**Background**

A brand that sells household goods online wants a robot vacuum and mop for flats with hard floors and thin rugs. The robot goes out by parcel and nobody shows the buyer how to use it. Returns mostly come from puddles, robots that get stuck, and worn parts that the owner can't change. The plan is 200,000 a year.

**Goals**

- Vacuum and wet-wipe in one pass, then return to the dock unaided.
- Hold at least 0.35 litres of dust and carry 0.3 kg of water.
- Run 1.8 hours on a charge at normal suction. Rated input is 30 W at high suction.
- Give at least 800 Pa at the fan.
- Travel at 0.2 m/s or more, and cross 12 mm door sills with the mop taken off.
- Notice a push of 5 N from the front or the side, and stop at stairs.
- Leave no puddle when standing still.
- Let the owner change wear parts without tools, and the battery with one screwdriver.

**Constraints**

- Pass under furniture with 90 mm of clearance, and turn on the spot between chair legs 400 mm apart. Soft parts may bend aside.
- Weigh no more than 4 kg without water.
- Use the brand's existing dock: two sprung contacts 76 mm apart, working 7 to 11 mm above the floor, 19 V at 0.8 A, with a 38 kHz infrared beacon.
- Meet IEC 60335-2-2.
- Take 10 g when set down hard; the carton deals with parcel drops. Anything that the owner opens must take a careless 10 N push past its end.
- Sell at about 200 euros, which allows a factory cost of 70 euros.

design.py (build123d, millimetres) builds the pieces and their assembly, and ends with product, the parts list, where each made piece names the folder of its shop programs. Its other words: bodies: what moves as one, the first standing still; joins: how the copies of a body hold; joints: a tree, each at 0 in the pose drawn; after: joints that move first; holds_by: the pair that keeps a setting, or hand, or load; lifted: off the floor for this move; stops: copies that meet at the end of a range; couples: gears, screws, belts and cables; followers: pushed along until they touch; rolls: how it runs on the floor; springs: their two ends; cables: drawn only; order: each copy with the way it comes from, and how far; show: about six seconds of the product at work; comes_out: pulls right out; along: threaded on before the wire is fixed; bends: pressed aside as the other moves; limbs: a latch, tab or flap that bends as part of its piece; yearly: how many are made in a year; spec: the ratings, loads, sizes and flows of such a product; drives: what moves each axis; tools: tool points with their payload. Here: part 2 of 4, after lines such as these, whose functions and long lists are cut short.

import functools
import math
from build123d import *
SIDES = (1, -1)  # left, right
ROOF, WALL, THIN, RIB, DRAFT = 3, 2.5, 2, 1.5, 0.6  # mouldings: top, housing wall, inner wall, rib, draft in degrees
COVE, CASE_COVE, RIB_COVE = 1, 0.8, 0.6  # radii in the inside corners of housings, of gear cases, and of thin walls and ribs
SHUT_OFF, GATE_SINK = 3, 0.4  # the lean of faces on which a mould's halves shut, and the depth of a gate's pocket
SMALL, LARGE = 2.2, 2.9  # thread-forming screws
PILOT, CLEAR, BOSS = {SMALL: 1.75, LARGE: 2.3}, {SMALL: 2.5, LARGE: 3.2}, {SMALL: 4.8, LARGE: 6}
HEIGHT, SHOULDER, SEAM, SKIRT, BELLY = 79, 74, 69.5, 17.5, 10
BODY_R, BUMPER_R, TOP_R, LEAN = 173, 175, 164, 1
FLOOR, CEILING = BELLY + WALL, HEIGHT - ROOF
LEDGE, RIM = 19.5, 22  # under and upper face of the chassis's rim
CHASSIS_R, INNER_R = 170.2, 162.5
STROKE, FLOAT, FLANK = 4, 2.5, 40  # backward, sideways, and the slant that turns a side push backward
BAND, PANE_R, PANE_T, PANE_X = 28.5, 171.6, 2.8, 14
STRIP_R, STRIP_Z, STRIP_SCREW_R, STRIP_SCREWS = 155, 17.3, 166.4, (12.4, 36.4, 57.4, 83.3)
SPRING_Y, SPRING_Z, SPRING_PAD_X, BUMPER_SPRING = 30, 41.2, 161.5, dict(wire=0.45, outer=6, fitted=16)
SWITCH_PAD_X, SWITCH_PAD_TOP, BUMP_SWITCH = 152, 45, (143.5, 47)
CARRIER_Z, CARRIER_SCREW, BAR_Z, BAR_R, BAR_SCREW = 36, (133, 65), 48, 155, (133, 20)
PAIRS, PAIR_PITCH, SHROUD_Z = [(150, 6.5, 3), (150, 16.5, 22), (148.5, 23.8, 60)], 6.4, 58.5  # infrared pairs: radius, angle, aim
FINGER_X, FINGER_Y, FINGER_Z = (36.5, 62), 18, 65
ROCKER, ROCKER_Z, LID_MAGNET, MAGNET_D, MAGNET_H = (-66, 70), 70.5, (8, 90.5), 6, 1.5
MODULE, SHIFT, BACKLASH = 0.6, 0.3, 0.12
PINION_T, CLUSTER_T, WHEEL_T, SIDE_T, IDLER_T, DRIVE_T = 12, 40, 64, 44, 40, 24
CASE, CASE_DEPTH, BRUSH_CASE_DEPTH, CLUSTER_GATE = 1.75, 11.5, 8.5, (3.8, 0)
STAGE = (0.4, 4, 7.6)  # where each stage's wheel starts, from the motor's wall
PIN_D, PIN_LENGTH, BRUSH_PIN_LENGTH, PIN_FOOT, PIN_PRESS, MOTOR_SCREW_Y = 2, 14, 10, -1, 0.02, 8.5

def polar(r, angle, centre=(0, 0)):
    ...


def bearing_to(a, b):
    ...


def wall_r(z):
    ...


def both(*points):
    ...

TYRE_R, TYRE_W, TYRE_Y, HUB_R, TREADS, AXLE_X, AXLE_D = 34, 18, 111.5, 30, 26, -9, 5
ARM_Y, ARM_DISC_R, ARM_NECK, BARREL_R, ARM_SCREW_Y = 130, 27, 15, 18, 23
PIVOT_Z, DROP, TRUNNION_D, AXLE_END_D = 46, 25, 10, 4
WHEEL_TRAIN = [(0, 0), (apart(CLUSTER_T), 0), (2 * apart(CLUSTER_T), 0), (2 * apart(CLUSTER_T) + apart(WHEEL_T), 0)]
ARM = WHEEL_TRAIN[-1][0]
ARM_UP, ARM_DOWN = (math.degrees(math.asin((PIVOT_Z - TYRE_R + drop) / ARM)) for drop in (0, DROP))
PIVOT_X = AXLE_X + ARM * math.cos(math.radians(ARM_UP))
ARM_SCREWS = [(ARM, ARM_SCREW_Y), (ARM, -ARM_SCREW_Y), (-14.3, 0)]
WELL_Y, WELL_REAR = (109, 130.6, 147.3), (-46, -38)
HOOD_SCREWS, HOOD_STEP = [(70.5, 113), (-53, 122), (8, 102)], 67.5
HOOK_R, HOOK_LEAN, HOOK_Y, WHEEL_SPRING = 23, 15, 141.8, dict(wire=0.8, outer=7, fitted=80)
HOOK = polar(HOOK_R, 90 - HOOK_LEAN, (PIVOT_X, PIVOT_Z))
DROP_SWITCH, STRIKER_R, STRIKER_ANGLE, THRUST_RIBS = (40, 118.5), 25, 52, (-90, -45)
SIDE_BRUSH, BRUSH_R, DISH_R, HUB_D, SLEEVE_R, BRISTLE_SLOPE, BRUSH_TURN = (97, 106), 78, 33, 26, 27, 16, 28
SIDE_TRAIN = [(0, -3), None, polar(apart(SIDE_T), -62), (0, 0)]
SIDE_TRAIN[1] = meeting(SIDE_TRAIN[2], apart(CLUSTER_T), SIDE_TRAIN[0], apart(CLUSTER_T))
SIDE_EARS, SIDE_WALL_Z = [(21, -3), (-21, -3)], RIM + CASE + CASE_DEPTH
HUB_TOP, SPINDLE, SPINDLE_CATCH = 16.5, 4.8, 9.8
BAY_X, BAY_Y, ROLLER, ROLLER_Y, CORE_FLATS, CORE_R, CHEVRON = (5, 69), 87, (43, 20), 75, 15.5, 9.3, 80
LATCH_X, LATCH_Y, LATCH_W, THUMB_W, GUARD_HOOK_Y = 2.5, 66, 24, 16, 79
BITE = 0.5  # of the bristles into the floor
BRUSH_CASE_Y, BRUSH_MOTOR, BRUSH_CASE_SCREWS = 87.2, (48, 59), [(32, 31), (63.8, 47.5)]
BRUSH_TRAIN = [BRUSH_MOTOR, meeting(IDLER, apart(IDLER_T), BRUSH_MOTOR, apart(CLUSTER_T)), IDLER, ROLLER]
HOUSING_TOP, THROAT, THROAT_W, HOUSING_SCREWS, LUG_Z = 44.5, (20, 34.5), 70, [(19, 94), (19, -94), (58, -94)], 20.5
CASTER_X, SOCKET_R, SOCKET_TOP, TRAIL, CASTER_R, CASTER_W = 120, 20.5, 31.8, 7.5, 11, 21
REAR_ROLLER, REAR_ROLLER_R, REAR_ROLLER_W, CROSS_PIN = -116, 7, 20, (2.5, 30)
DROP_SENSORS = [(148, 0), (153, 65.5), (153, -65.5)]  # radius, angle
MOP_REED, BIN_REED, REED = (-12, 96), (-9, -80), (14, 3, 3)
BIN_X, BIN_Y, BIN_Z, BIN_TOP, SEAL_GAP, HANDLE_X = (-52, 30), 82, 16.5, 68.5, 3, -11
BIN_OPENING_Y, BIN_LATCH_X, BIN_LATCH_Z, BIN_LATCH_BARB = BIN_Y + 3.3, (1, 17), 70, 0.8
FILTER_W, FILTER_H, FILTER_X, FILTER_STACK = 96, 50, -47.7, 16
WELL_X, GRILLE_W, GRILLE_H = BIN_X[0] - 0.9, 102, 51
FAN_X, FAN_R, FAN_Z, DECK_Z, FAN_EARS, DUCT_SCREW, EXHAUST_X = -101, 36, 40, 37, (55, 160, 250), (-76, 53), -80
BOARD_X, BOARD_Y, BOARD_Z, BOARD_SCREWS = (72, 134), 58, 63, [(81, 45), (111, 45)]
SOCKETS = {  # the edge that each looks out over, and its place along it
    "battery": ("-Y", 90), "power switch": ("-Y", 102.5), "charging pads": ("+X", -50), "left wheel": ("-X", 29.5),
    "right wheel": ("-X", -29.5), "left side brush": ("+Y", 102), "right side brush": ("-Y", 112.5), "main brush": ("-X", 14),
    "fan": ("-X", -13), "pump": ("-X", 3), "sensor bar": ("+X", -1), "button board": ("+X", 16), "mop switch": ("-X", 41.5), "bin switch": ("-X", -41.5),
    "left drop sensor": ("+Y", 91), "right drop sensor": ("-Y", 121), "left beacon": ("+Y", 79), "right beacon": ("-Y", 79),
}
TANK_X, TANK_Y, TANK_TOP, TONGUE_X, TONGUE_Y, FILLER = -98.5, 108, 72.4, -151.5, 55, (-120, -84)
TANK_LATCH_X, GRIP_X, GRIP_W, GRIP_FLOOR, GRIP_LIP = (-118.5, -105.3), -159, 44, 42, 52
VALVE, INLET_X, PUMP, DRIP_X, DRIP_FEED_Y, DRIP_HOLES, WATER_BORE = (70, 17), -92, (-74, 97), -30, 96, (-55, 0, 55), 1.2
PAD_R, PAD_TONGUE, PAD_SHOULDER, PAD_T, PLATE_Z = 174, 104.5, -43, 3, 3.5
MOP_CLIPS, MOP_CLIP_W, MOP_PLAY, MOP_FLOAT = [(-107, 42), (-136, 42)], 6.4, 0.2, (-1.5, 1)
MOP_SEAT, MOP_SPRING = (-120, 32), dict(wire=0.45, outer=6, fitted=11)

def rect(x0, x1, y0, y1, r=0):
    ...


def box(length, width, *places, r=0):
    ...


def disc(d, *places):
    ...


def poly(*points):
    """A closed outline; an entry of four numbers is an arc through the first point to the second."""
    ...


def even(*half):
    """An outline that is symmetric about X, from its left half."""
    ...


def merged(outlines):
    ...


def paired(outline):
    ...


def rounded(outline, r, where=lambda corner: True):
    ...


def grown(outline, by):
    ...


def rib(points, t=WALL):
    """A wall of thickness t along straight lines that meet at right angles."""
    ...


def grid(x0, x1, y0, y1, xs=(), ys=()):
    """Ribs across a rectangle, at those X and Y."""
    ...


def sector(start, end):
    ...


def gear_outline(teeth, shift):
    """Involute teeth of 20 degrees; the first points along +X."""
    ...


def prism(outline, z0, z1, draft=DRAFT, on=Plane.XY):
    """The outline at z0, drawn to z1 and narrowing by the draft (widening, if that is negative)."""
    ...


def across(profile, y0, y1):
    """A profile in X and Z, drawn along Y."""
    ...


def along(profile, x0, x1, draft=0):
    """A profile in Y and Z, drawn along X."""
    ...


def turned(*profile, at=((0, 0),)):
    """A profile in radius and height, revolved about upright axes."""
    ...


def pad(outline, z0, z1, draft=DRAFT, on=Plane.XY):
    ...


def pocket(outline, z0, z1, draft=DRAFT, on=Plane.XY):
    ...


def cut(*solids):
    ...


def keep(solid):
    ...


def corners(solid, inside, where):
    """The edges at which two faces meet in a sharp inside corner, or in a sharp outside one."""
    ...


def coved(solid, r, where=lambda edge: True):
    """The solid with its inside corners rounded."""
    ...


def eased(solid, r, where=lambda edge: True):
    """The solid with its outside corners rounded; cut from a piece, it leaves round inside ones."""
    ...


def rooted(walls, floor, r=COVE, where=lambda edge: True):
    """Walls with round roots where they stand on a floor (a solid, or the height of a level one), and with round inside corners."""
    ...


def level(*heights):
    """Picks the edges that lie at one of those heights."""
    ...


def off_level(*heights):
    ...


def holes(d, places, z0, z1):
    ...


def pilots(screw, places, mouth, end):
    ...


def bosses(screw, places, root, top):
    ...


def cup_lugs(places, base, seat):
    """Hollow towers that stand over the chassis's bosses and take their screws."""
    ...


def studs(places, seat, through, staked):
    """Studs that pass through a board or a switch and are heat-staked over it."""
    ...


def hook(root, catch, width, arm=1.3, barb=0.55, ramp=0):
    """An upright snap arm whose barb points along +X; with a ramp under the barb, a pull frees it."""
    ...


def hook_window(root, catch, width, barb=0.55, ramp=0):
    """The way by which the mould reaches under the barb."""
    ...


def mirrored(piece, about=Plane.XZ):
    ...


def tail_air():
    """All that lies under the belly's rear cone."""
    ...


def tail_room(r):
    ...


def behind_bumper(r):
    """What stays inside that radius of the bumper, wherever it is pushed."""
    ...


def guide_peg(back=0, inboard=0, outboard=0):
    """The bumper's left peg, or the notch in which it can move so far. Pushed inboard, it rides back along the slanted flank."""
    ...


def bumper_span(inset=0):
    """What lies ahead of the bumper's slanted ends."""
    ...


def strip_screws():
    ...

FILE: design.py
def make_bumper_strip():
    top = STRIP_Z + THIN
    with BuildPart() as strip:
        reliefs = [box(33 + STROKE, 33 + 2 * FLOAT, *both((SIDE_BRUSH[0] + STROKE / 2, SIDE_BRUSH[1])), r=16.5)]
        reliefs += [Rot(0, 0, angle) * box(14, 36, (r, 0), r=6) for r, angle in DROP_SENSORS[1:]]
        pad((disc(2 * (BUMPER_R - WALL - 0.3)) & bumper_span(0.3)) - disc(2 * STRIP_R) - merged(reliefs), STRIP_Z, top, 0)
        pad(paired(guide_peg()), top, RIM, 0)  # they float in the chassis's notches, in silicone grease, and stop the bumper
        holes(5.2, strip_screws(), STRIP_Z, STRIP_Z + 0.8)
        holes(CLEAR[SMALL], strip_screws(), STRIP_Z, top)
    return strip.part


def switch_pegs(place, z, staked):
    studs([(place[0], place[1] + side * 3.25) for side in SIDES], z, 5.8, staked)


def make_sensor_carrier(staked=True):
    top, back = CARRIER_Z + THIN, SPRING_PAD_X - BUMPER_SPRING["fitted"]
    plate = rounded(disc(2 * (INNER_R - 6)) & rect(127, 170, -71, 71), 3)
    cradles = prism(paired(rect(back - THIN, back + 7, SPRING_Y - 5, SPRING_Y + 5) - rect(back, back + 8, SPRING_Y - 3.2, SPRING_Y + 3.2)), top, BAR_Z - 1.5)  # of the springs
    stiffener = prism(box(1.6, 124, (128, 0)) - box(4, 22, *both((128, 46))), top, top + 4)
    with BuildPart() as carrier:
        pad(plate, CARRIER_Z, top, 0)
        add([cradles, rooted(cradles + stiffener, top, RIB_COVE) & prism(plate, top, BAR_Z, 0)])
        bosses(SMALL, both(BAR_SCREW), top, BAR_Z)
        for place in both(BUMP_SWITCH):
            switch_pegs(place, top, staked)
        pilots(SMALL, both(BAR_SCREW), BAR_Z, top)
        holes(CLEAR[LARGE], both(CARRIER_SCREW), CARRIER_Z, top)
        holes(7, [(DROP_SENSORS[0][0], 0)], CARRIER_Z, top)
    return carrier.part


PAIR_PLACES = [Location((*polar(r, side * angle), 0), (0, 0, side * aim)) for side, pairs in ((-1, PAIRS[::-1]), (1, PAIRS)) for r, angle, aim in pairs]  # from right to left


def make_shroud():
    """Its blades part each lamp from its receiver, up to the pane, and the dock's two receivers from each other."""
    board, top, screws = BAR_Z + 1.6, SHROUD_Z + RIB, both(BAR_SCREW)
    roof = (disc(2 * BAR_R) - disc(2 * BAR_R - 22) & rect(127, 170, -66, 66)) + paired(rect(BAR_SCREW[0], BAR_R - 8, BAR_SCREW[1] - 3, BAR_SCREW[1] + 3))
    blades = merged([place * rect(-4, 30, -0.7, 0.7) for place in [*PAIR_PLACES, Pos(BAR_R - 5, 0)]]) & behind_bumper(PANE_R - PANE_T - 1.5)
    with BuildPart() as shroud:
        pad(roof, SHROUD_Z, top, 0)
        pad(blades + box(9, 1.4, *both((BAR_R - 5, 10))), top, board)
        pad(disc(7.6, *screws), top, board)
        pocket(disc(4.9, *screws), top, board + THIN)
        holes(CLEAR[SMALL], screws, board, board + THIN)
    return shroud.part


def coil(wire, outer, fitted):
    with BuildPart() as spring:
        pad(disc(outer) - disc(outer - 2 * wire), 0, fitted, 0)
    return spring.part


def make_bumper_spring():
    return coil(**BUMPER_SPRING)


# Gears and gearboxes. A gearbox's Z starts on the inner face of the wall that carries its motor.

GEAR_ROOM = MODULE * (CLUSTER_T / 2 + 1) + 0.4  # radius of the room round a cluster
SIDE_CASE_ROOM = [(11, 0), (GEAR_ROOM, 1), (GEAR_ROOM, 2), (14.25, 3)]
BRUSH_GEARS = [(-x, z) for x, z in BRUSH_TRAIN]
BRUSH_GEAR_SCREWS = [(-x, z) for x, z in BRUSH_CASE_SCREWS]


def make_pinion():
    with BuildPart() as pinion:
        pad(gear_outline(PINION_T, SHIFT), 0, 3.3, 0)
        holes(PIN_D - 0.05, [(0, 0)], 0, 3.3)
    return pinion.part


def make_cluster():
    with BuildPart() as cluster:
        pad(gear_outline(CLUSTER_T, -SHIFT), 0, 3, 0)
        pad(gear_outline(PINION_T, SHIFT), 3, 7, 0)
        pocket(disc(18.4) - disc(10), 3, 2, 5)
        pocket(disc(2.4, CLUSTER_GATE), 0, GATE_SINK, 5)  # the gate is sunk, outside the face that runs on the boss
        holes(PIN_D + 0.12, [(0, 0)], 0, 7)
    return cluster.part


def make_wheel_gear():
    with BuildPart() as gear:
        pad(gear_outline(WHEEL_T, -SHIFT), 0, 3.5, 0)
        pad(disc(9.5), 0, -4.2)
        pocket(disc(32) - disc(11), 0, 1.3, 5)
        holes(AXLE_END_D - 0.08, [(0, 0)], -4.2, 3.5)
    return gear.part


SPINDLE_ROOT, SPINDLE_CLIP = (SIDE_WALL_Z - STAGE[2] - z for z in (HUB_TOP, SPINDLE_CATCH))
SPINDLE_END = SPINDLE_CLIP + 2


def make_side_gear():
    half, barb = SPINDLE / 2, 0.45
    prongs = paired(poly((SPINDLE_ROOT, 0), (SPINDLE_ROOT, half), (SPINDLE_CLIP, half), (SPINDLE_CLIP + 0.4, half + barb), (SPINDLE_CLIP + 0.6, half + barb), (SPINDLE_END, half - 0.3), (SPINDLE_END, half - 1), (SPINDLE_ROOT + 2, half - 1), (SPINDLE_ROOT + 1.5, 0)))
    with BuildPart() as gear:
        pad(gear_outline(SIDE_T, -SHIFT), 0, 3.5, 0)
        pad(disc(10), 3.5, 3.8, 0)
        pad(disc(7), 3.8, SPINDLE_ROOT, 0)
        add(across(Rot(0, 0, 90) * prongs, -half, half))  # a square that drives the brush, split into two prongs on which it clicks
        pocket(disc(3), 0, SPINDLE_ROOT - 1.5)
        pocket(disc(20.5) - disc(8), 0, 1.3, 5)
    return gear.part


def make_idler():
    with BuildPart() as gear:
        pad(gear_outline(IDLER_T, -SHIFT), 0, 3.5, 0)
        pocket(disc(18.4) - disc(6.5), 3.5, 2.2, 5)
        holes(PIN_D + 0.12, [(0, 0)], 0, 3.5)
    return gear.part


def make_drive_gear():
    mouth = -STAGE[1] - CASE
    with BuildPart() as gear:
        pad(gear_outline(DRIVE_T, SHIFT), 0, 3.5, 0)
        pad(disc(9.6), 0, mouth, 0)
        pad(disc(7), 3.5, 4.3, 0)
        pad(disc(4), 4.3, BRUSH_CASE_DEPTH + CASE - STAGE[1], 0)
        pocket(box(5.2, 5.2), mouth, 1.5, 0)  # takes the roller's square spigot
    return gear.part


def motor_turn(train):
    return bearing_to(train[0], train[1])


def motor_screws(train):
    return [polar(MOTOR_SCREW_Y, motor_turn(train) + 90 * side, train[0]) for side in SIDES]


def pin_seats(train, wall, heights, fit, floor=-CASE, roof=CASE_DEPTH + CASE):
    """Bosses that set the height of two gears, and the holes of their pins."""
    for place, height in zip(train[1:3], heights):
        pad(disc(5, place), wall, height)
    holes(PIN_D + fit, train[1:3], floor, roof)


def motor_seat(train):
    holes(6.4, [train[0]], -CASE, 0)
    holes(2.3, motor_screws(train), -CASE, 0)


def arm_plan(inset=0):
    return merged([disc(2 * (BARREL_R - inset)), rect(0, ARM, -ARM_NECK + inset, ARM_NECK - inset), disc(2 * (ARM_DISC_R - inset), (ARM, 0))])


def on_arm(x, z):
    """A point of the robot's side view, in the left arm's own frame."""
    return polar(math.dist((x, z), (PIVOT_X, PIVOT_Z)), 180 + ARM_UP - bearing_to((PIVOT_X, PIVOT_Z), (x, z)))


def wheel_arm(side):
    axle, (x, z) = WHEEL_TRAIN[3], HOOK
    finger = [(x - 5.5, z - 7), (x - 3.9, z - 1.7), (x - 3.9, z + 3.6), (x + 1.2, z + 3.6), (x + 1.2, z + 1.4), (x - 0.95, z + 0.9), (x - 0.95, z - 1.2), (x + 3, z - 7.5)]
    inner_wall = WELL_Y[0] - ARM_Y - CASE
    barrel_end = inner_wall - 4
    radial = lambda angle, r, width: Rot(0, 0, 180 + ARM_UP - angle) * rect(BARREL_R - 1.4, r, -width / 2, width / 2)
    with BuildPart() as arm:
        pad(arm_plan(), CASE_DEPTH, -CASE)
        pad(poly(*[on_arm(*point) for point in finger]), CASE_DEPTH, CASE_DEPTH - 3, 0)  # the spring's hook
        pad(radial(STRIKER_ANGLE, STRIKER_R, 2.4), CASE_DEPTH, -0.5)  # it presses the wheel's switch in the last tenth of the drop
        pad(disc(2 * BARREL_R - 0.4), -CASE, barrel_end)  # motor barrel, the inboard pivot
        pad(merged([radial(angle, BARREL_R + 1.7, 3.4) for angle in THRUST_RIBS]), CASE_DEPTH, inner_wall + 0.1)  # their ends bear on the well's inner wall
        cut(eased(prism(disc(32.3), -CASE, barrel_end, -DRAFT), CASE_COVE, level(-CASE)))
        pad(disc(46, axle) - disc(43.4, axle), -CASE, -CASE - 2.8, 0)  # hair guard inside the wheel's rim
        cut(eased(prism(rounded(arm_plan(CASE), CASE, lambda corner: 0 < corner.X < ARM), CASE_DEPTH, 0), CASE_COVE, level(0)))
        bosses(SMALL, ARM_SCREWS, 0, CASE_DEPTH)
        pilots(SMALL, ARM_SCREWS, CASE_DEPTH, 0.5)
        pin_seats(WHEEL_TRAIN, 0, (STAGE[0] - 0.15, STAGE[1] - 0.15), -PIN_PRESS, PIN_FOOT)
        motor_seat(WHEEL_TRAIN)
        pad(disc(11.5, axle), 0, 3.2)
        holes(7.95, [axle], 0.2, 3.2)
        holes(6, [axle], -CASE, 0.2)
    return arm.part if side > 0 else mirrored(arm.part)


def make_left_arm():
    return wheel_arm(1)


def make_right_arm():
    return wheel_arm(-1)


def make_arm_cover():
    axle, face = WHEEL_TRAIN[3], CASE_DEPTH + CASE
    shoulder = WELL_Y[2] - 0.15 - ARM_Y - CASE
    with BuildPart() as cover:
        pad(arm_plan(), CASE_DEPTH, face, 3)
        pad(disc(13), face, shoulder, 0)
        pad(disc(TRUNNION_D), shoulder, shoulder + 3, 0)
        pocket(disc(6.5), CASE_DEPTH, shoulder + 1.2)
        pad(disc(11.5, axle), face, shoulder, 8)
        holes(7.95, [axle], CASE_DEPTH, CASE_DEPTH + 3)
        pad(disc(5, *WHEEL_TRAIN[1:3]), face, face + 1, 8)  # the pins end in blind holes
        pin_seats(WHEEL_TRAIN, CASE_DEPTH, (STAGE[0] + 7.15, STAGE[1] + 7.15), 0.05, roof=PIN_FOOT + PIN_LENGTH + 0.1)
        holes(CLEAR[SMALL], ARM_SCREWS, CASE_DEPTH, face)
    return cover.part


def hood_window():
    """Where the arm's hook and pivot stand out of the hood."""
    return prism(rect(25, 80, ARM_Y + 0.4, WELL_Y[2]) + rect(PIVOT_X + 9, 80, ARM_Y, 160), PIVOT_Z - 1, HEIGHT, -SHUT_OFF)


def hood_saddles():
    seats = ((2 * BARREL_R - 0.4, WELL_Y[0] - WALL / 2), (TRUNNION_D + 0.3, WELL_Y[2] + WALL / 2))
    return [across(disc(d, (PIVOT_X, PIVOT_Z)), y - 4, y + 4) & prism(box(60, 6, (PIVOT_X, y)), PIVOT_Z - 1, HEIGHT, SHUT_OFF) for d, y in seats]


HOOD_POST = Pos(HOOK[0] - WHEEL_SPRING["fitted"] + 0.95, HOOK_Y) * Rot(0, 0, 180)
ARM_STOP = TYRE_R + ARM_DISC_R  # the upper stop


def hood_post_window():
    return HOOD_POST * hook_window(ARM_STOP + WALL, HOOK[1] + 0.9, 3, 1.5)


def wheel_hood(side, staked):
    rear, arm_rear, front, roof = WELL_REAR[0], WELL_REAR[1], PIVOT_X + 20, 2 * TYRE_R + 1.5
    inboard, step, outboard = WELL_Y
    ears = merged([disc(8, *HOOD_SCREWS), rect(front, HOOD_SCREWS[0][0], 109, 117), rect(HOOD_SCREWS[1][0], rear, 118, 126), rect(4, 12, HOOD_SCREWS[2][1], inboard)])
    with BuildPart() as hood:
        pad(rect(rear - WALL, 23, inboard - WALL, step + WALL), PIVOT_Z, roof + THIN)
        pad(rect(20, front + WALL, inboard - WALL, step + WALL), PIVOT_Z, HOOD_STEP)
        pad(rect(arm_rear - WALL, front, step, outboard + WALL), PIVOT_Z, ARM_STOP + WALL)
        fillet(corners(hood.part, True, level(HOOD_STEP, ARM_STOP + WALL)), COVE)
        pad(ears, PIVOT_Z, PIVOT_Z + WALL, 0)
        rooms = (rect(rear, 21, inboard, step), roof), (rect(15, front, inboard, step), HOOD_STEP - THIN), (rect(arm_rear, front - 1, step - 4, outboard), ARM_STOP)
        cut(*[eased(prism(plan, PIVOT_Z, top), CASE_COVE, off_level(PIVOT_Z)) for plan, top in rooms])
        add(HOOD_POST * hook(ARM_STOP + WALL, HOOK[1] + 0.9, 3, 2.9, 1.5))
        cut(hood_window(), hood_post_window(), *hood_saddles())
        switch_pegs(DROP_SWITCH, HOOD_STEP, staked)
        holes(CLEAR[LARGE], HOOD_SCREWS, PIVOT_Z, PIVOT_Z + WALL)
    return hood.part if side > 0 else mirrored(hood.part)


def make_left_hood(staked=True):
    return wheel_hood(1, staked)


def make_right_hood(staked=True):
    return wheel_hood(-1, staked)


def make_wheel_spring():
    return coil(**WHEEL_SPRING)


AXLE_HEAD, AXLE_STEP, AXLE_LENGTH = (8, 1.5), 21.1, 32  # past the inner bush it steps down, so that the gear's knurl clears hub and bush


def axle_profile():
    r, end, (head, high) = AXLE_D / 2, AXLE_END_D / 2, AXLE_HEAD
    return [(0, -high), (head / 2 - 0.3, -high), (head / 2, 0.3 - high), (head / 2, 0), (r, 0), (r, AXLE_STEP - 0.3), (end, AXLE_STEP), (end, AXLE_LENGTH - 0.5), (end - 0.4, AXLE_LENGTH), (0, AXLE_LENGTH)]


def make_axle():  # knurled under the hub and under the gear
    with BuildPart() as axle:
        add(turned(*axle_profile()))
    return axle.part


def make_hub():
    mid = TYRE_W / 2
    with BuildPart() as hub:
        add(turned((AXLE_D / 2 - 0.025, WALL), (5, WALL), (5.1, mid - 1), (HUB_R - THIN - 0.1, mid - 1), (HUB_R - THIN + 0.1, 0), (HUB_R - 0.15, 0), (HUB_R, mid - 1.5), (HUB_R + 1, mid - 1), (HUB_R + 1, mid + 1), (HUB_R, mid + 1.5), (HUB_R - 0.15, TYRE_W),
                   (HUB_R - THIN + 0.1, TYRE_W), (HUB_R - THIN - 0.1, mid + 1), (4.9, mid + 1), (4.8, TYRE_W + 0.2), (AXLE_D / 2 + 0.35, TYRE_W + 0.2), (AXLE_D / 2 + 0.2, mid + 1), (AXLE_D / 2 - 0.025, mid + 1)))
        fillet(corners(hub.part, True, lambda edge: level(mid - 1, mid + 1)(edge) and edge.radius > AXLE_D * 0.75), COVE)  # where the web meets rim and boss
        pad(merged([Rot(0, 0, 60 * k) * rect(4.5, HUB_R - 1, -0.7, 0.7) for k in range(6)]), mid - 1, WALL + 0.5)
    return hub.part


def make_tyre():
    mid, deep, lane = TYRE_W / 2, TYRE_R - 1, 4.3
    tread = [point for z in (mid - lane, mid, mid + lane) for point in ((TYRE_R, z - 0.55), (deep, z - 0.45), (deep, z + 0.45), (TYRE_R, z + 0.55))]
    shoulders = box(1.1, 6, (0, mid - lane - 3), (0, mid + lane + 3))
    chevron = poly((-1.6, mid - lane), (-0.5, mid - lane), (1.1, mid), (-0.5, mid + lane), (-1.6, mid + lane), (0, mid))
    with BuildPart() as tyre:
        add(turned((HUB_R - 0.15, 0), (TYRE_R - 1.2, 0), (TYRE_R, 1), *tread, (TYRE_R, TYRE_W - 1), (TYRE_R - 1.2, TYRE_W), (HUB_R - 0.15, TYRE_W), (HUB_R, mid + 1.5), (HUB_R + 1, mid + 1), (HUB_R + 1, mid - 1), (HUB_R, mid - 1.5)))
        cut(*[Rot(0, 0, 360 * (k + step) / TREADS) * along(groove, deep + 0.15, TYRE_R + 1) for k in range(TREADS) for step, groove in ((0, shoulders), (0.3, chevron))])
    return tyre.part


def side_case_plan(grow=0):
    return merged([disc(2 * (r + grow), SIDE_TRAIN[k]) for r, k in SIDE_CASE_ROOM[1:]])


def side_ears():
    return disc(6.4, *SIDE_EARS) + box(2 * SIDE_EARS[0][0], 6.4, (0, SIDE_EARS[0][1]))


def make_side_case():
    floor = CASE_DEPTH + CASE
    with BuildPart() as case:
        pad(side_case_plan(CASE), 0, floor, 1)
        pad(side_ears(), 0, CASE, 2)
        cut(eased(prism(side_case_plan(), 0, CASE_DEPTH), CASE_COVE, level(CASE_DEPTH)))
        pad(disc(11.6), floor, floor + 4.2)  # the output's bush
        pocket(disc(7.15), floor + 4.2, CASE_DEPTH, -DRAFT)
        pin_seats(SIDE_TRAIN, CASE_DEPTH, (STAGE[0] + 7.15, STAGE[1] + 7.15), -PIN_PRESS)
        holes(CLEAR[SMALL], SIDE_EARS, 0, CASE)
    return case.part


def make_side_cover():
    with BuildPart() as cover:
        pad(side_case_plan(CASE) + side_ears(), 0, -CASE, 0)
        add(rooted(prism(rounded(disc(24.2) - disc(20.8) & sector(0, 180), RIB_COVE + 0.1), 0, STAGE[2] - 0.15), 0, RIB_COVE))  # backs the output gear while a brush is pushed on
        pin_seats(SIDE_TRAIN, 0, (STAGE[0] - 0.15, STAGE[1] - 0.15), 0.05)
        motor_seat(SIDE_TRAIN)
        holes(CLEAR[SMALL], SIDE_EARS, -CASE, 0)
    return cover.part


TUFT_ROOT_Z, TUFT_T = 16.1, 1.6
TUFT_TURNS = [Rot(0, 0, 120 * k) for k in range(3)]


def tuft_line(lift=0):
    """A tuft leaves its sleeve at the slope; the floor bends it up by 7 mm, and its tip lies flat. Two points and an arc, in radius and height."""
    straight = lambda r: TUFT_ROOT_Z + lift - r * math.tan(math.radians(BRISTLE_SLOPE))
    start, middle = SLEEVE_R + 1, (SLEEVE_R + 1 + BRUSH_R) / 2
    bend = TUFT_T / 2 - 0.3 + lift - straight(BRUSH_R)
    return (0, straight(0)), (start, straight(start)), (middle, straight(middle) + bend / 4), (BRUSH_R, straight(BRUSH_R) + bend)


@functools.cache
def bristle_star():
    """Three bundles of bristles, fused to a ring."""
    start, strands = 11, 6
    pitch = 10.2 / strands
    ends = [point for k in range(strands) for y in [(k - (strands - 1) / 2) * pitch] for point in ((BRUSH_R - abs(y) / 8, y - 0.6), (BRUSH_R - abs(y) / 8, y + 0.6), (SLEEVE_R + 12, (y + pitch / 2) * 0.45))][:-1]
    top, under = tuft_line(TUFT_T / 2), tuft_line(-TUFT_T / 2)
    side_view = poly(*top[:2], (*top[2], *top[3]), under[3], (*under[2], *under[1]), under[0])
    tuft = prism(poly((start, 1.5), (start, -1.5), (SLEEVE_R + 1, -1.5), *ends, (SLEEVE_R + 1, 1.5)), -1, HUB_TOP, 0) & across(side_view, -6, 6)
    with BuildPart() as star:
        pad(disc(23.4) - disc(21), 12.4, 13.4, 0)
        add([turn * tuft for turn in TUFT_TURNS])
    return star.part

def brush_core_body():
    lobes = rounded(poly(*[polar(11, 120 * k) for k in range(3)]), 3)
    return prism(disc(9), SPINDLE_CATCH, HUB_TOP) + prism(lobes, SPINDLE_CATCH, SPINDLE_CATCH + RIB, 0)


def make_brush_core():
    """The hard middle of a side brush; its lobes key it in the soft hub."""
    with BuildPart() as core:
        add(brush_core_body())
        pocket(box(SPINDLE + 0.1, SPINDLE + 0.1), SPINDLE_CATCH, HUB_TOP, -DRAFT)
        pocket(box(SPINDLE + 1, SPINDLE + 1), HUB_TOP, HUB_TOP - 0.8, 30)  # lead-in
    return core.part


def make_brush_hub():
    r = HUB_D / 2
    with BuildPart() as hub:
        add(turned((0, 7.6), (5, 7.6), (9.6, 8.6, r - 0.3, 11.6), (r, 12.37), (r - 0.2, HUB_TOP), (0, HUB_TOP)))
        add([turn * Pos(0, 0, TUFT_ROOT_Z) * Rot(0, BRISTLE_SLOPE, 0) * along(disc(6), 10.5, SLEEVE_R + 1, 2) for turn in TUFT_TURNS])
        cut(bristle_star(), brush_core_body())
        pocket(disc(7.6), SPINDLE_CATCH, 7, -2)  # room for the spindle's barbs
        pocket(disc(19) - disc(12), HUB_TOP, 12.8, 3)
    return hub.part


# Main brush


def brush_case_plan(grow=0):
    return merged([disc(2 * (r + grow), place) for r, place in zip((11, GEAR_ROOM, GEAR_ROOM, 8.45), BRUSH_GEARS)])


def brush_lid_plan():
    return brush_case_plan(CASE) + disc(8.6, *BRUSH_GEAR_SCREWS)


def make_brush_case():
    output = BRUSH_GEARS[3]
    with BuildPart() as case:
        pad(brush_lid_plan(), BRUSH_CASE_DEPTH, -CASE, 1)
        pocket(brush_case_plan(), BRUSH_CASE_DEPTH, 0)
        pad(disc(12.6, output), 0, STAGE[1] - 0.2)
        pocket(disc(9.75, output), -CASE, STAGE[1], -DRAFT)
        pin_seats(BRUSH_GEARS, 0, (STAGE[0] - 0.15, STAGE[1] - 0.15), -PIN_PRESS, PIN_FOOT)
        motor_seat(BRUSH_GEARS)
        pocket(disc(CLEAR[SMALL], *BRUSH_GEAR_SCREWS), -CASE, BRUSH_CASE_DEPTH, -1)
    return case.part


def make_brush_cover():
    face = BRUSH_CASE_DEPTH + CASE
    with BuildPart() as cover:
        pad(brush_lid_plan(), BRUSH_CASE_DEPTH, face, 0)
        pin_seats(BRUSH_GEARS, BRUSH_CASE_DEPTH, (STAGE[0] + 7.15, STAGE[1] + 3.65), 0.05, roof=PIN_FOOT + BRUSH_PIN_LENGTH + 0.1)
        holes(4.15, [BRUSH_GEARS[3]], BRUSH_CASE_DEPTH, face)
        holes(CLEAR[SMALL], BRUSH_GEAR_SCREWS, BRUSH_CASE_DEPTH, face)
    return cover.part


def under_slope(offset):
    """What lies under the 45 degree slope that carries the throat, moved out by the offset."""
    rise = THROAT[1] - THROAT[0] + offset * math.sqrt(2)
    return across(poly((-30, rise - 30), (80, rise + 80), (110, rise + 80), (110, rise - 30)), -120, 120)


def make_brush_housing():
    x, front, idle, drive, cap = ROLLER[0], ROLLER[0] + 21.5, -ROLLER_Y - 4.6, ROLLER_Y + 1.5, 7.65
    chamber = lambda grow: (prism(rect(12 - grow, front + grow, idle - grow, drive + grow), FLOOR, HOUSING_TOP - THIN + grow) & under_slope(grow - THIN)
                            & across(poly((0, 0), (97 + grow * 1.4, 0), (0, 97 + grow * 1.4)), -120, 120))
    flanges = merged([rect(14, 66.4, drive, BRUSH_CASE_Y), rect(14, 63, idle, -BAY_Y - 3), *[rect(a - 5, a + 5, math.copysign(BAY_Y - 2, b), b) for a, b in HOUSING_SCREWS]])
    with BuildPart() as housing:
        add(chamber(THIN))
        pad(flanges, FLOOR, FLOOR + THIN, 0)
        pad(rect(x - cap - THIN, x + cap + THIN, -BAY_Y - THIN, BRUSH_CASE_Y + 1), FLOOR, ROLLER[1] + cap + THIN + 0.3)
        pad(rect(BIN_X[1] + 1.2, BIN_X[1] + 3.5, idle, drive), HOUSING_TOP - 1, CEILING - WALL - 0.2)  # front wall of the bin's well
        fillet(corners(housing.part, True, level(HOUSING_TOP)), COVE)
        for post_x, post_z in BRUSH_CASE_SCREWS:
            pad(rect(post_x - SMALL, post_x + SMALL, drive + 1, BRUSH_CASE_Y + 1), post_z + 3, FLOOR, -DRAFT)
        at_ends = lambda point: point.X < front and FLOOR + 1 < point.Z < HOUSING_TOP - 1 and (point.Y < idle or abs(point.Y - drive - THIN) < 0.5)
        fillet(corners(housing.part, True, lambda edge: at_ends(edge.center())), COVE)
        cut(eased(chamber(0), COVE, off_level(FLOOR)))
        pocket(rect(x - cap - 0.1, x + cap + 0.1, -BAY_Y, 0), FLOOR, ROLLER[1] + cap)
        pocket(rect(x - cap - 0.4, x + cap + 0.4, 0, BRUSH_CASE_Y + 3), FLOOR, ROLLER[1] + cap + 0.3)
        pocket(rect(27, 70, BRUSH_CASE_Y, BRUSH_CASE_Y + 3), FLOOR, HEIGHT, 0)
        cut(across(disc(PILOT[SMALL], *BRUSH_CASE_SCREWS), BRUSH_CASE_Y - 8, BRUSH_CASE_Y))
        cup_lugs(HOUSING_SCREWS, FLOOR, LUG_Z)
        pocket(box(12.7, THROAT_W, (THROAT[0], 0), r=3), 20, HOUSING_TOP, 0)
    return housing.part


def twisted(section, length, turn):
    """A section that twists away from the middle toward both ends, in a chevron."""
    half = Solid.extrude_linear_with_rotation(section.face(), (0, 0, 0), (0, 0, length), turn)
    return half.fuse(half.mirror(Plane.XY))


CORE_END, CORE_BORE = ROLLER_Y - 3, 10


def make_roller_core():
    with BuildPart() as core:
        add(twisted(disc(2 * CORE_R) & box(CORE_FLATS, CORE_FLATS), CORE_END, CHEVRON))
        for side in SIDES:
            add(turned((0, side * (CORE_END - 0.5)), (7, side * (CORE_END - 0.5)), (10.3, side * (CORE_END + 1)), (10.3, side * ROLLER_Y), (0, side * ROLLER_Y)))
            cut(turned((0, side * 1.2), (3.9, side * 1.2), (4.65, side * (ROLLER_Y - 3)), (CORE_BORE / 2 - 0.04, side * (ROLLER_Y - 3)), (CORE_BORE / 2 - 0.04, side * ROLLER_Y), (0, side * ROLLER_Y)))
    return core.part


def make_bristle_row():
    foot, tip, length = CORE_FLATS / 2, ROLLER[1] + BITE, CORE_END - 1
    with BuildPart() as row:
        add(twisted(poly((foot, -1.2), (tip - 0.15, -2.2), (tip - 0.15, 2.2), (foot, 1.2)), length, CHEVRON * length / CORE_END))
        cut(*[turned((foot + 3, z), (tip + 1, z - 0.35), (tip + 1, z + 0.35)) for z in [4.4 * (k + 0.5) for k in range(-15, 15)]])
    return row.part


def make_drive_cap():
    end, spigot = BRUSH_CASE_Y - ROLLER_Y - 0.4, 4.1
    with BuildPart() as cap:
        add(turned((3.2, -3), (CORE_BORE / 2, -3), (CORE_BORE / 2, 0), (7.5, 0), (7.35, 8), (4.5, end), (0, end), (0, end - 3), (3, end - 4)))
        pad(box(5, 5, r=0.5), end, end + spigot)
    return cap.part


def make_idle_cap():
    with BuildPart() as cap:
        outline = lambda inset: disc(15 - 2 * inset) + rect(-7.5 + inset, 7.5 - inset, 0, 7.5 - inset)
        pad(outline(0), 0, 6)
        pocket(outline(1.7), 6, 2)
        pad(disc(4.6), 0, -0.3, 0)
        pad(disc(3.08), -0.3, -4.3, 0)
    return cap.part


def latch_room():
    return prism(box(4.1, LATCH_W + 2, *both((LATCH_X + 3.5, LATCH_Y))), 19.4, BELLY - 3, -DRAFT)


def latch_span():
    """The room between each latch's sides, which lean, as the mould's halves shut beside them."""
    return prism(box(12, LATCH_W, *both((5, LATCH_Y))), FLOOR, 25, SHUT_OFF)


def make_guard():
    leg = LATCH_X + 0.25
    latch = poly((leg + 0.1, BELLY - 2), (4.3, BELLY - 2), (4.3, FLOOR), (9.3, FLOOR), (9.15, 20.5), (3.4, 20.5), (leg + 0.1, 20), (leg, FLOOR))
    barb = poly((leg + 0.3, FLOOR), (leg + 0.3, 16), (LATCH_X - 0.6, 13), (LATCH_X - 0.6, FLOOR))
    strips = lambda width, *offsets: box(12, width, *both(*[(5, LATCH_Y + y) for y in offsets]))
    tab = poly((BAY_X[1] - 1.6, FLOOR), (BAY_X[1] + 0.75, FLOOR), (BAY_X[1] + 0.75, FLOOR + 0.5), (BAY_X[1] - 0.6, FLOOR + 2.8), (BAY_X[1] - 1.6, FLOOR + 2.8))
    with BuildPart() as guard:
        pad(rect(BAY_X[0] + 0.3, BAY_X[1] - 0.3, -BAY_Y + 0.3, BAY_Y - 0.3, 2.8), BELLY, FLOOR, 0)
        pocket(rect(ROLLER[0] - 20, ROLLER[0] + 20, -ROLLER_Y - 0.8, ROLLER_Y + 0.8, 1.5), BELLY, FLOOR, 0)
        add(across(latch, -BAY_Y, BAY_Y) & (latch_span() + prism(strips(LATCH_W, 0), FLOOR, BELLY, 0) + prism(strips(THUMB_W - 1, 0), BELLY, 5, 10)))  # the thumb tabs stand proud
        add(across(barb, -BAY_Y, BAY_Y) & prism(strips(3, *[side * (LATCH_W / 2 - 1.7) for side in SIDES]), FLOOR, 25))  # barbs on both sides of each thumb recess
        cut(latch_room())
        add([across(tab, side * (GUARD_HOOK_Y - 4), side * (GUARD_HOOK_Y + 4)) for side in SIDES])
        pad(box(12, 1.5, (ROLLER[0], -ROLLER_Y - 8.3)), FLOOR, FLOOR + 3, 0)  # holds the roller in its socket
        pocket(box(6, 1.2, *both(*[(12, 6 + 12 * k) for k in range(4)])) + disc(1.6, *both((BAY_X[0] + 3, BAY_Y - 3), (BAY_X[1] - 3, BAY_Y - 3))), BELLY, BELLY + 0.5, 0)
    return guard.part


SCRAPER_Y, SCRAPER_SECTION = 73, [(16.5, BELLY), (16.5, 8.5), (19.5, 8.5), (25.2, 0), (26.1, 0.5), (21.5, 8.5), (23, 8.5), (23, BELLY)]  # its lip trails on the floor


def make_scraper():
    with BuildPart() as scraper:
        add(across(poly(*SCRAPER_SECTION), -SCRAPER_Y, SCRAPER_Y))
    return scraper.part


# Caster and rear roller


def caster_pocket():
    return prism(rect(-25, CASTER_R - TRAIL + 1, -CASTER_W / 2 - 0.6, CASTER_W / 2 + 0.6), 2 * CASTER_R + 1.5, 4, -DRAFT)


def make_caster_fork():
    r, roof, top = SOCKET_R - 1.2, 2 * CASTER_R + 1.5, SOCKET_TOP - 0.9
    bowl = lambda inset: turned((0, 6 + inset), (8, 6 + inset), (15.8 - inset * 0.7, 8.4 + inset * 0.7, r - 0.2 - inset, 15), (r - inset, roof + THIN), (0, roof + THIN))
    around = rect(-25, CASTER_R - TRAIL + 3, -CASTER_W / 2 - 2.6, CASTER_W / 2 + 2.6) + box(RIB, 40, (-TRAIL, 0))
    with BuildPart() as fork:
        add(bowl(0))
        cut(bowl(THIN) - prism(around, roof + THIN, 4, -DRAFT) - prism(box(6, 40, (-TRAIL, 0)), CASTER_R + 3.7, 4, -DRAFT))
        cut(eased(caster_pocket(), COVE, level(roof)))
        add(rooted(prism(disc(8.4), roof + THIN, top), roof + THIN))
        holes(3.93, [(0, 0)], roof, top)
        cut(pin_slot(-TRAIL, CASTER_R))
    return fork.part


def pin_slot(x, z):
    """A slot that grips the knurled ends of a cross pin, which is pushed in from below."""
    d, length = CROSS_PIN
    return across(disc(d - 0.08, (x, z)) + poly((x - d / 2 + 0.04, z), (x - d / 2 - 0.1, 0), (x + d / 2 + 0.1, 0), (x + d / 2 - 0.04, z)), -20, 20) & prism(box(9, length + 0.3, (x, 0)), z + 2, 0, -1)


def roller_wheel(r, end_r, width):
    """A barrel on a cross pin, cored from both ends."""
    half, bore = width / 2, CROSS_PIN[0] / 2 + 0.08
    face = lambda way: [(bore + 0.15, way * half), (bore + 1.5, way * half), (bore + 1.7, way), (end_r - 1.7, way), (end_r - 1.5, way * (half - 0.5))]
    with BuildPart() as wheel:
        add(turned((bore, 0), *face(-1), (end_r, 0.5 - half), (r, 0, end_r, half - 0.5), *face(1)[::-1]))
    return wheel.part


def make_caster_wheel():
    return roller_wheel(CASTER_R, CASTER_R - 2.3, CASTER_W)


def make_rear_roller():
    return roller_wheel(REAR_ROLLER_R, REAR_ROLLER_R - 0.5, REAR_ROLLER_W)


STEM_D, STEM_LENGTH, STEM_GROOVE = 4, 22, SOCKET_TOP + 11.1 - 2 * CASTER_R - 1.5


def stem_profile():
    r = STEM_D / 2
    return [(0, -1.2), (2.9, -1.2), (3.25, -0.8), (3.25, 0), (r, 0), (r, STEM_LENGTH - 0.4), (r - 0.3, STEM_LENGTH), (0, STEM_LENGTH)]


def make_caster_stem():
    with BuildPart() as stem:
        add(turned(*stem_profile()))
        pocket(disc(5) - disc(3.2), STEM_GROOVE, STEM_GROOVE + 0.65, 0)
    return stem.part


# Bin and air path

HANDLE_Z, HANDLE_Y, HANDLE_REACH, HANDLE_W = BIN_TOP + THIN + 2.55, 42, 34, 7.5
CLIP_ARM, CLIP_W, CLIP_BARB = 9, 14, 0.8
BIN_CLIPS = [Pos(HANDLE_X, side * (BIN_Y + 1.3), BIN_TOP) * Rot(0, 0, -90 * side) * Rot(180, 0, 0) for side in SIDES]
INLET_SHIFT = (SEAL_GAP + 1) / math.sqrt(2)
OUTLET = box(FILTER_W - 12, 37, (0, 43.5), r=3)
BIN_MAGNET = (BIN_REED[0] - 4, BIN_REED[1] + 4)
FLAP_L, FLAP_HINGE, FLAP_PEG_D, FLAP_PEGS = 26, 7.8, 2, [(18 * (k - 1.5), 10.5) for k in range(4)]


def bin_plan(inset=0):
    return rect(BIN_X[0] + inset, BIN_X[1] - inset, -BIN_Y + inset, BIN_Y - inset, 5 - inset)


def bin_outlet():
    return along(OUTLET, BIN_X[0] + 2.6, BIN_X[0] - 30, -DRAFT)


def make_bin():
    edge, front = FILTER_W / 2 + 1.4, FILTER_X + FILTER_STACK + 1.15
    with BuildPart() as dust_bin:
        add(eased(prism(bin_plan(), BIN_TOP, BIN_Z) - under_slope(SEAL_GAP), COVE + 1, off_level(BIN_TOP)))
        cut(eased(prism(bin_plan(THIN), BIN_TOP, BIN_Z + THIN) - under_slope(SEAL_GAP + THIN), COVE, off_level(BIN_TOP)))
        pad(paired(rib([(BIN_X[0] + 2, edge), (front, edge), (front, edge - 4)], 1.2)), BIN_TOP - 1, BIN_Z + 1, -DRAFT)  # filter guides
        fillet(corners(dust_bin.part, True, lambda edge: edge.center().X < FILTER_X), RIB_COVE)
        pad(box(RIB, 2, *both(*[(HANDLE_X + x, BIN_Y + 0.15) for x in (-5, 0, 5)])), BIN_TOP, BIN_TOP - CLIP_ARM)  # the lid's clips catch under these ribs
        pad(disc(MAGNET_D + 3.4, BIN_MAGNET), BIN_Z + 1, BIN_Z + MAGNET_H + THIN, 2)
        holes(MAGNET_D + 0.2, [BIN_MAGNET], BIN_Z, BIN_Z + MAGNET_H + 0.1)
        pocket(box(12.7, THROAT_W, (THROAT[0] - INLET_SHIFT, 0), r=3), 20, 55, 0)
        cut(bin_outlet())
    return dust_bin.part


def bin_clip_windows():
    return [place * hook_window(0, CLIP_ARM + 0.05, CLIP_W, CLIP_BARB) for place in BIN_CLIPS]


def make_bin_lid():
    top, (root, tip), outer, nose = BIN_TOP + THIN, BIN_LATCH_X, BIN_OPENING_Y - 0.4, BIN_OPENING_Y + BIN_LATCH_BARB
    arms = paired(rect(root - 4, tip, outer - 1.6, outer))
    barb = poly((outer - 0.5, BIN_TOP - 3.4), (nose, BIN_TOP), (nose, BIN_LATCH_Z - BIN_LATCH_BARB), (outer, BIN_LATCH_Z + 0.4), (outer - 0.5, BIN_LATCH_Z + 0.4))
    dish = rect(HANDLE_X + 9, HANDLE_X + HANDLE_REACH + 1, -FINGER_Y, FINGER_Y, 6)
    with BuildPart() as lid:
        pad(bin_plan() + rect(2 * HANDLE_X - root, root, -outer, outer) + arms, BIN_TOP, top, 0)
        pad(arms, BIN_TOP, BIN_TOP - 4)  # latches that hold the bin down on its seals; a pull on the handle cams them in
        add([along(Rot(0, 90 - 90 * side, 0) * barb, tip - 4, tip, 0) for side in SIDES])
        add(rooted(eased(prism(grown(dish, RIB), BIN_TOP, BIN_TOP - 7, 8), COVE + RIB, level(BIN_TOP - 7)), prism(bin_plan(), BIN_TOP, top, 0), CASE_COVE))
        cut(eased(prism(dish, top, BIN_TOP - 7 + RIB, 8), COVE, level(BIN_TOP - 7 + RIB)))  # lets a finger under the handle
        lip = prism(bin_plan(THIN + 0.2), BIN_TOP, BIN_TOP - 3, 0) - eased(prism(bin_plan(THIN + 1.5), BIN_TOP, BIN_TOP - 3, 0), RIB_COVE, level(BIN_TOP))
        add(lip - prism(rect(-60, FILTER_X + 19, -FILTER_W / 2 - 3, FILTER_W / 2 + 3), top, BIN_Z, 0))
        pad(rect(FILTER_X + FILTER_STACK, FILTER_X + FILTER_STACK + 1.8, -30, 30), BIN_TOP, BIN_TOP - 3, 10)  # wedges the filters against their seal
        add([place * hook(0, CLIP_ARM + 0.05, CLIP_W, 1.1, CLIP_BARB) for place in BIN_CLIPS])
        cut(*bin_clip_windows())
        for side in SIDES:
            ear = disc(5, (HANDLE_X, HANDLE_Z)) + rect(HANDLE_X - 2.5, HANDLE_X + 2.5, top, HANDLE_Z)
            add(across(ear, side * (HANDLE_Y - 6.2), side * (HANDLE_Y - 0.2)) & prism(box(9, 6, (HANDLE_X, side * (HANDLE_Y - 3.2))), top, HEIGHT, 1))
            cut(across(disc(PIN_D - 0.03, (HANDLE_X, HANDLE_Z)), side * (HANDLE_Y - 4.5), side * HANDLE_Y))
    return lid.part


def make_bin_handle():
    """Its pivot is the Y axis."""
    with BuildPart() as handle:
        frame = rect(-HANDLE_REACH, 20, -HANDLE_Y - HANDLE_W, HANDLE_Y + HANDLE_W, 12) - rect(HANDLE_W - HANDLE_REACH, 30, -HANDLE_Y, HANDLE_Y, 6)
        add(prism(frame, 0, 2.5, 2) + prism(frame, 0, -2.5, 2))
        keep(across(disc(5) + rect(-50, 0, -2.5, 2.5), -60, 60))
        cut(across(disc(PIN_D + 0.25), -60, 60))
    return handle.part


def make_flap_strip():
    """Its pegs pass through the flap and are welded to the bin, which pinches the flap's upper edge."""
    with BuildPart() as strip:
        pad(box(THROAT_W + 6, 4.6, (0, FLAP_PEGS[0][1]), r=1), 0.8, 0.8 + RIB, 0)
        pad(disc(FLAP_PEG_D, *FLAP_PEGS), 0.8, 0, 0)
    return strip.part


def make_mesh_frame():
    with BuildPart() as frame:
        pad(box(FILTER_W, FILTER_H, r=1), 0, THIN, 0)
        pocket(box(5.8, 9, *[(7.2 * (k - 5.5), 10.4 * (row - 1.5)) for k in range(12) for row in range(4)]), 0, THIN, 0)
    return frame.part


DIE_CUTS = {  # length, width, corner radius; opening; thickness
    "foam filter": ((FILTER_W, FILTER_H, 1), None, 4),
    "throat seal": ((THROAT_W + 10, 27, 4), (THROAT_W + 1, 19, 3), 4),
    "filter seal": ((FILTER_W, FILTER_H - 1, 1), (FILTER_W - 8, FILTER_H - 9, 2), 3),
    "outlet seal": ((FILTER_W + 2, 46, 5), (FILTER_W - 11, 38, 3), 2.2),
    "fan seal": ((44, 44, 22), (32, 32, 16), 4.4),
    "battery pad": ((110, 16, 2), None, 1.5),
    "bin flap": ((THROAT_W + 6, FLAP_L, 2), None, 1),
}


def die_cut(name):
    outer, opening, thickness = DIE_CUTS[name]
    shape = lambda length, width, r: disc(width) if 2 * r == width else box(length, width, r=r)
    with BuildPart() as sheet:
        pad(shape(*outer) - shape(*opening) if opening else shape(*outer), 0, thickness, 0)
    return sheet.part


def make_foam_filter():
    return die_cut("foam filter")


def make_throat_seal():
    return die_cut("throat seal")


def make_filter_seal():
    return die_cut("filter seal")


def make_outlet_seal():
    return die_cut("outlet seal")


def make_fan_seal():
    return die_cut("fan seal")


def make_battery_pad():
    return die_cut("battery pad")


def make_bin_flap():
    with BuildPart() as flap:
        add(die_cut("bin flap"))
        holes(FLAP_PEG_D, FLAP_PEGS, 0, 1)
    return flap.part


DUCT_R = FAN_R + 10
FAN_SCREWS = [polar(FAN_R + 6.2, angle, (FAN_X, 0)) for angle in FAN_EARS]
GRILLE_X = WELL_X - (RIM - FLOOR + 1) * math.tan(math.radians(DRAFT))
FAN_OUTLET, EXHAUST_Y, EXHAUST_LENGTH = (24, 18), -43, 73


def duct_mouth():
    """What lies ahead of the duct's open face, which leans like the wall of the bin's well."""
    return prism(rect(GRILLE_X - THIN, 0, -80, 80), RIM, HEIGHT, -DRAFT)


def make_fan_grille():
    """Closes the duct's mouth and gives the bin's seal an unbroken face."""
    with BuildPart() as grille:
        pad(box(GRILLE_W, GRILLE_H), 0, THIN, 0)
        pocket(box(6, 16, *[(8.5 * k, 4 + side * 9.25) for k in range(-4, 5) for side in SIDES], r=1), 0, THIN, 0)
    return grille.part


def duct_body(inset):
    """The plenum, so far inside its skin; its sides lean, as the mould's halves shut beside its mouth."""
    half, riser = DUCT_R - inset, FAN_X + FAN_R + 1 + inset
    plan = disc(2 * half, (FAN_X, 0)) + rect(FAN_X, -42 - inset, -half, half)
    body = prism(plan, RIM, RIM + GRILLE_H - inset, SHUT_OFF) - prism(rect(-190, riser, -60, 60), DECK_Z - inset, HEIGHT, -DRAFT)
    return eased(coved(body, COVE + inset), COVE + THIN - inset, off_level(RIM))


def make_fan_duct():
    with BuildPart() as duct:
        add(duct_body(0))
        pad(box(10, 10, *both((DUCT_SCREW[0], DUCT_R + 2))), RIM, RIM + THIN, 0)
        cut(duct_body(THIN), duct_mouth())
        bosses(SMALL, FAN_SCREWS, DECK_Z, DECK_Z - 7)
        holes(PILOT[SMALL], FAN_SCREWS, DECK_Z - 7, DECK_Z)
        holes(32, [(FAN_X, 0)], DECK_Z - THIN, DECK_Z)
        cup_lugs(both(DUCT_SCREW), RIM, RIM + 8)
    return duct.part


def make_exhaust_duct():
    width, height = FAN_OUTLET
    with BuildPart() as duct:
        pad(box(width + 4, height + 4, r=3), 0, EXHAUST_LENGTH, -DRAFT)
        pocket(box(width + 0.06, height + 0.06, r=1), 0, 3, 0)
        pocket(box(width + 0.2, height + 0.2, r=1), 3, EXHAUST_LENGTH, -DRAFT)
    return duct.part


# Water tank and mop

TANK_WALL, TRAY_TOP, FORK_FOOT, CAP_T = THIN, LEDGE - 0.2, 5.2, 1.2
PLATE_TOP = PLATE_Z + WALL
MOP_SPRING_TOP = PLATE_TOP + MOP_SPRING["fitted"]


def tank_outline(inset=0):
    return disc(2 * (wall_r(RIM) - inset)) & rect(-190, TANK_X - inset, -TANK_Y + inset, TANK_Y - inset)


def tank_notch(grow=0):
    return rect(TONGUE_X - 0.1 - grow, 0, -TONGUE_Y - 0.3 - grow, TONGUE_Y + 0.3 + grow, 5 + grow)


def tank_plan(inset=0):
    return tank_outline(inset) - tank_notch(inset)


def tank_latch_room():
    """Keeps the latches off the chassis."""
    return prism(paired(rect(TANK_LATCH_X[0], TANK_X - 2, TONGUE_Y - 5, TONGUE_Y - 0.5)), RIM - 1, RIM + 0.3, 0)


def make_tank_shell():
    rail, wall, (root, x) = TONGUE_Y - 3, TONGUE_Y + 1, TANK_LATCH_X
    latch = poly((-142, wall), (-142, rail), (x, rail), (x + 0.8, rail - 0.8), (x + 1.3, rail - 0.8), (x + 3.3, rail), (x + 3.3, rail + 2.1), (root, rail + 2.1), (root, wall))
    grip = rect(-190, GRIP_X, -GRIP_W / 2, GRIP_W / 2, 4)
    grip_wall = prism(grown(grip, TANK_WALL + 0.2), TANK_TOP - 1, GRIP_FLOOR - TANK_WALL)  # air passes ahead of it, so both sides fill from the one filler
    room = prism(tank_plan(TANK_WALL), RIM, TANK_TOP - TANK_WALL, LEAN) - grip_wall
    with BuildPart() as shell:
        pad(tank_plan(), RIM, TANK_TOP, LEAN)
        fillet([edge for edge in shell.edges().group_by(Axis.Z)[-1] if abs(edge.center().Y) > TANK_Y - 2], 3)
        cut(eased(coved(room, COVE + TANK_WALL), COVE, off_level(RIM)))
        pad(paired(latch), RIM, RIM + 2.8, 0)  # rails that ride on the chassis, and their latches, which a pull of 15 N frees
        cut(tank_latch_room())
        pocket(grip, GRIP_LIP, TANK_TOP, -DRAFT)  # two fingers reach in, and down behind the lip
        cut(eased(prism(grown(grip, -0.1) & disc(2 * (wall_r(GRIP_LIP) - TANK_WALL)), GRIP_LIP, GRIP_FLOOR), COVE, off_level(GRIP_LIP)))
        pad(disc(29, FILLER), TANK_TOP - 1, TANK_TOP - 4.7, 3)
        pocket(disc(25, FILLER), TANK_TOP, TANK_TOP - 2.5, 3)
        holes(14, [FILLER], TANK_TOP - 5, TANK_TOP)
    return shell.part


def roller_fork():
    """The outline of the rear roller's boss, and of the window in it."""
    return rect(REAR_ROLLER - 17, REAR_ROLLER + 15, -17.5, 17.5, 4), box(20, REAR_ROLLER_W + 1.2, (REAR_ROLLER, 0))


def make_roller_cap():
    """Covers the boss and keeps the roller's pin in its slot."""
    fork, window = roller_fork()
    with BuildPart() as cap:
        pad(pad_window() & rect(-190, TANK_X - 0.3, -30, 30), BELLY, BELLY - 1, 0)
        pad(grown(fork, CAP_T), BELLY - 1, FORK_FOOT - CAP_T, 3)
        pocket(grown(fork, 0.1), BELLY, FORK_FOOT, 3)
        fillet(corners(cap.part, True, level(BELLY - 1, FORK_FOOT)), RIB_COVE)
        pocket(window + box(1.6, CROSS_PIN[1], (REAR_ROLLER, 0)), FORK_FOOT, 0, 0)
    return cap.part


def make_tank_base():
    fork, window = roller_fork()
    roof, foot = 2 * REAR_ROLLER_R + 1, FORK_FOOT
    with BuildPart() as base:
        pad(tank_outline(), TRAY_TOP, BELLY - 1)
        pad(tank_plan(), TRAY_TOP, RIM, 0)
        add(eased(prism(tank_plan(TANK_WALL + 0.1), RIM, RIM + 0.5, 0), COVE, off_level(RIM, RIM + 0.5)))  # locates the shell for welding
        cut(tail_air())
        add(eased(prism(fork, BELLY + 1, foot, 3), RIB_COVE, level(foot)))
        cut(eased(tail_room(BODY_R) & prism(tank_plan(3.4), RIM + 0.5, BELLY), COVE, off_level(RIM + 0.5)))
        pin_block = prism(grown(window, THIN) + box(5.5, CROSS_PIN[1] + 3.4, (REAR_ROLLER, 0)), roof + THIN, 0, -DRAFT)
        tray = eased(tail_room(BODY_R) & prism(tank_notch() & rect(-190, TANK_X - THIN, -90, 90), TRAY_TOP, BELLY), COVE, off_level(TRAY_TOP))
        cut(tray + eased(prism(grown(fork, -THIN), FLOOR + 1, foot + THIN, 3), RIB_COVE, level(foot + THIN)) - pin_block)
        cut(eased(prism(window, roof, 0, -DRAFT), COVE, level(roof)))
        cut(pin_slot(REAR_ROLLER, REAR_ROLLER_R))
        pocket(box(MOP_CLIP_W, 3, *both(*[(x, y + MOP_PLAY - 1.5) for x, y in MOP_CLIPS])), BELLY, FLOOR, 0)  # the clips' taper gives them play
        add(rooted(prism(disc(MOP_SPRING["outer"] + 4.6, *both(MOP_SEAT)), FLOOR, MOP_SPRING_TOP + THIN, 1), FLOOR))  # seats of the mop's springs
        pocket(disc(MOP_SPRING["outer"] + 1, *both(MOP_SEAT)), BELLY, MOP_SPRING_TOP, 1)
        cut(valve_port())
    return base.part


def valve_port():
    """The valve's two flanges hold it in the wall; the outer one is sunk."""
    return along(disc(6, VALVE), TANK_X - 3.6, TANK_X, -DRAFT) + along(disc(8.2, VALVE), TANK_X - 0.9, TANK_X + 30, -DRAFT)


def make_tank_plug():
    with BuildPart() as plug:
        add(turned((0.65, 0), (5.2, 0), (5.4, -4), (6.6, -4), (7.35, -2.6), (7.35, 0), (10, 0), (10, 1.6), (0.65, 1.6)))  # the centre hole vents the tank
        pad(box(5, 6, (9.5, 0), r=1.5), 0, 1.6, 0)
    return plug.part


def pad_plan():
    outline = disc(2 * PAD_R) & even((-0.5, PAD_TONGUE), (PAD_SHOULDER, PAD_TONGUE), (PAD_SHOULDER, 142), (-66, 153), (-190, 153))
    return rounded(outline, 9)


def pad_window():
    return rounded(even((REAR_ROLLER + 19, 24.5), (REAR_ROLLER - 21.5, 22)), 6)


MOP_RAMP, MOP_BARB = 1 / math.tan(math.radians(40)), 0.8
MOP_CATCH = FLOOR - MOP_FLOAT[0] - MOP_PLAY * MOP_RAMP
MOP_CLIP_PLACES = [Pos(x, side * y) * Rot(0, 0, 90 * side) for x, y in MOP_CLIPS for side in SIDES]
MOP_MAGNET = (MOP_REED[0], MOP_REED[1] - 4)


def mop_clip_windows():
    return [place * hook_window(PLATE_TOP, MOP_CATCH, MOP_CLIP_W, MOP_BARB, MOP_RAMP) for place in MOP_CLIP_PLACES]


def make_mop_plate():
    """It hangs on the tank alone, and floats: two springs and its weight press the pad on the floor with 4 N."""
    top, stop, drips = PLATE_TOP, BELLY - MOP_FLOAT[1], [(DRIP_X, y) for y in DRIP_HOLES]
    with BuildPart() as plate:
        pad(grown(pad_plan(), -3) - grown(pad_window(), 0.5), PLATE_Z, top, 0)
        ribs = grid(-180, 0, -160, 160, (-20, -40, -60, -80, -100, -130, -150), [side * y for y in (12, 30, 48, 66, 84, 110, 128) for side in SIDES]) - box(9, 9, *both(MOP_SEAT))
        inside = grown(pad_plan(), -3 - THIN) - grown(pad_window(), 0.5 + THIN)
        pad(grown(pad_plan(), -3) - grown(pad_window(), 0.5) - (inside - ribs), top, stop, 0)  # rim and ribs
        pad(disc(11, *drips) + disc(MAGNET_D + 3.4, MOP_MAGNET), top, stop)
        pocket(disc(8, *drips), stop, PLATE_Z, 8)
        holes(MAGNET_D + 0.2, [MOP_MAGNET], stop, stop - MAGNET_H - 0.1)
        pad(disc(MOP_SPRING["outer"] - 2 * MOP_SPRING["wire"], *both(MOP_SEAT)), top, stop, 3)  # each spring's end coil grips its peg
        pocket(disc(2.5, *both(MOP_SEAT)), stop, top, 3)
        add([place * hook(top, MOP_CATCH, MOP_CLIP_W, 1, MOP_BARB, MOP_RAMP) for place in MOP_CLIP_PLACES])
        cut(*mop_clip_windows())
    return plate.part


def make_mop_spring():
    return coil(**MOP_SPRING)


BINDING = 4


def pad_cloth():
    return grown(pad_plan(), -BINDING) - grown(pad_window(), BINDING)


def make_mop_pad():
    with BuildPart() as cloth:
        pad(pad_cloth(), 0, PAD_T, 0)
    return cloth.part


# Circuit boards, bare


def bare_board(outline, thickness, screws, d):
    with BuildPart() as board:
        pad(outline, 0, thickness, 0)
        holes(d, screws, 0, thickness)
    return board.part


def make_main_board(pegs=True):
    """The two 8.5 A sockets snap into it by a peg each."""
    outline, peg_holes = rect(*BOARD_X, -BOARD_Y, BOARD_Y, 3), disc(3, *[(SOCKETS[name][1], 5.2 - BOARD_Y) for name in ("battery", "power switch")])
    return bare_board(outline - peg_holes if pegs else outline, 1.6, both(*BOARD_SCREWS), 2.7)
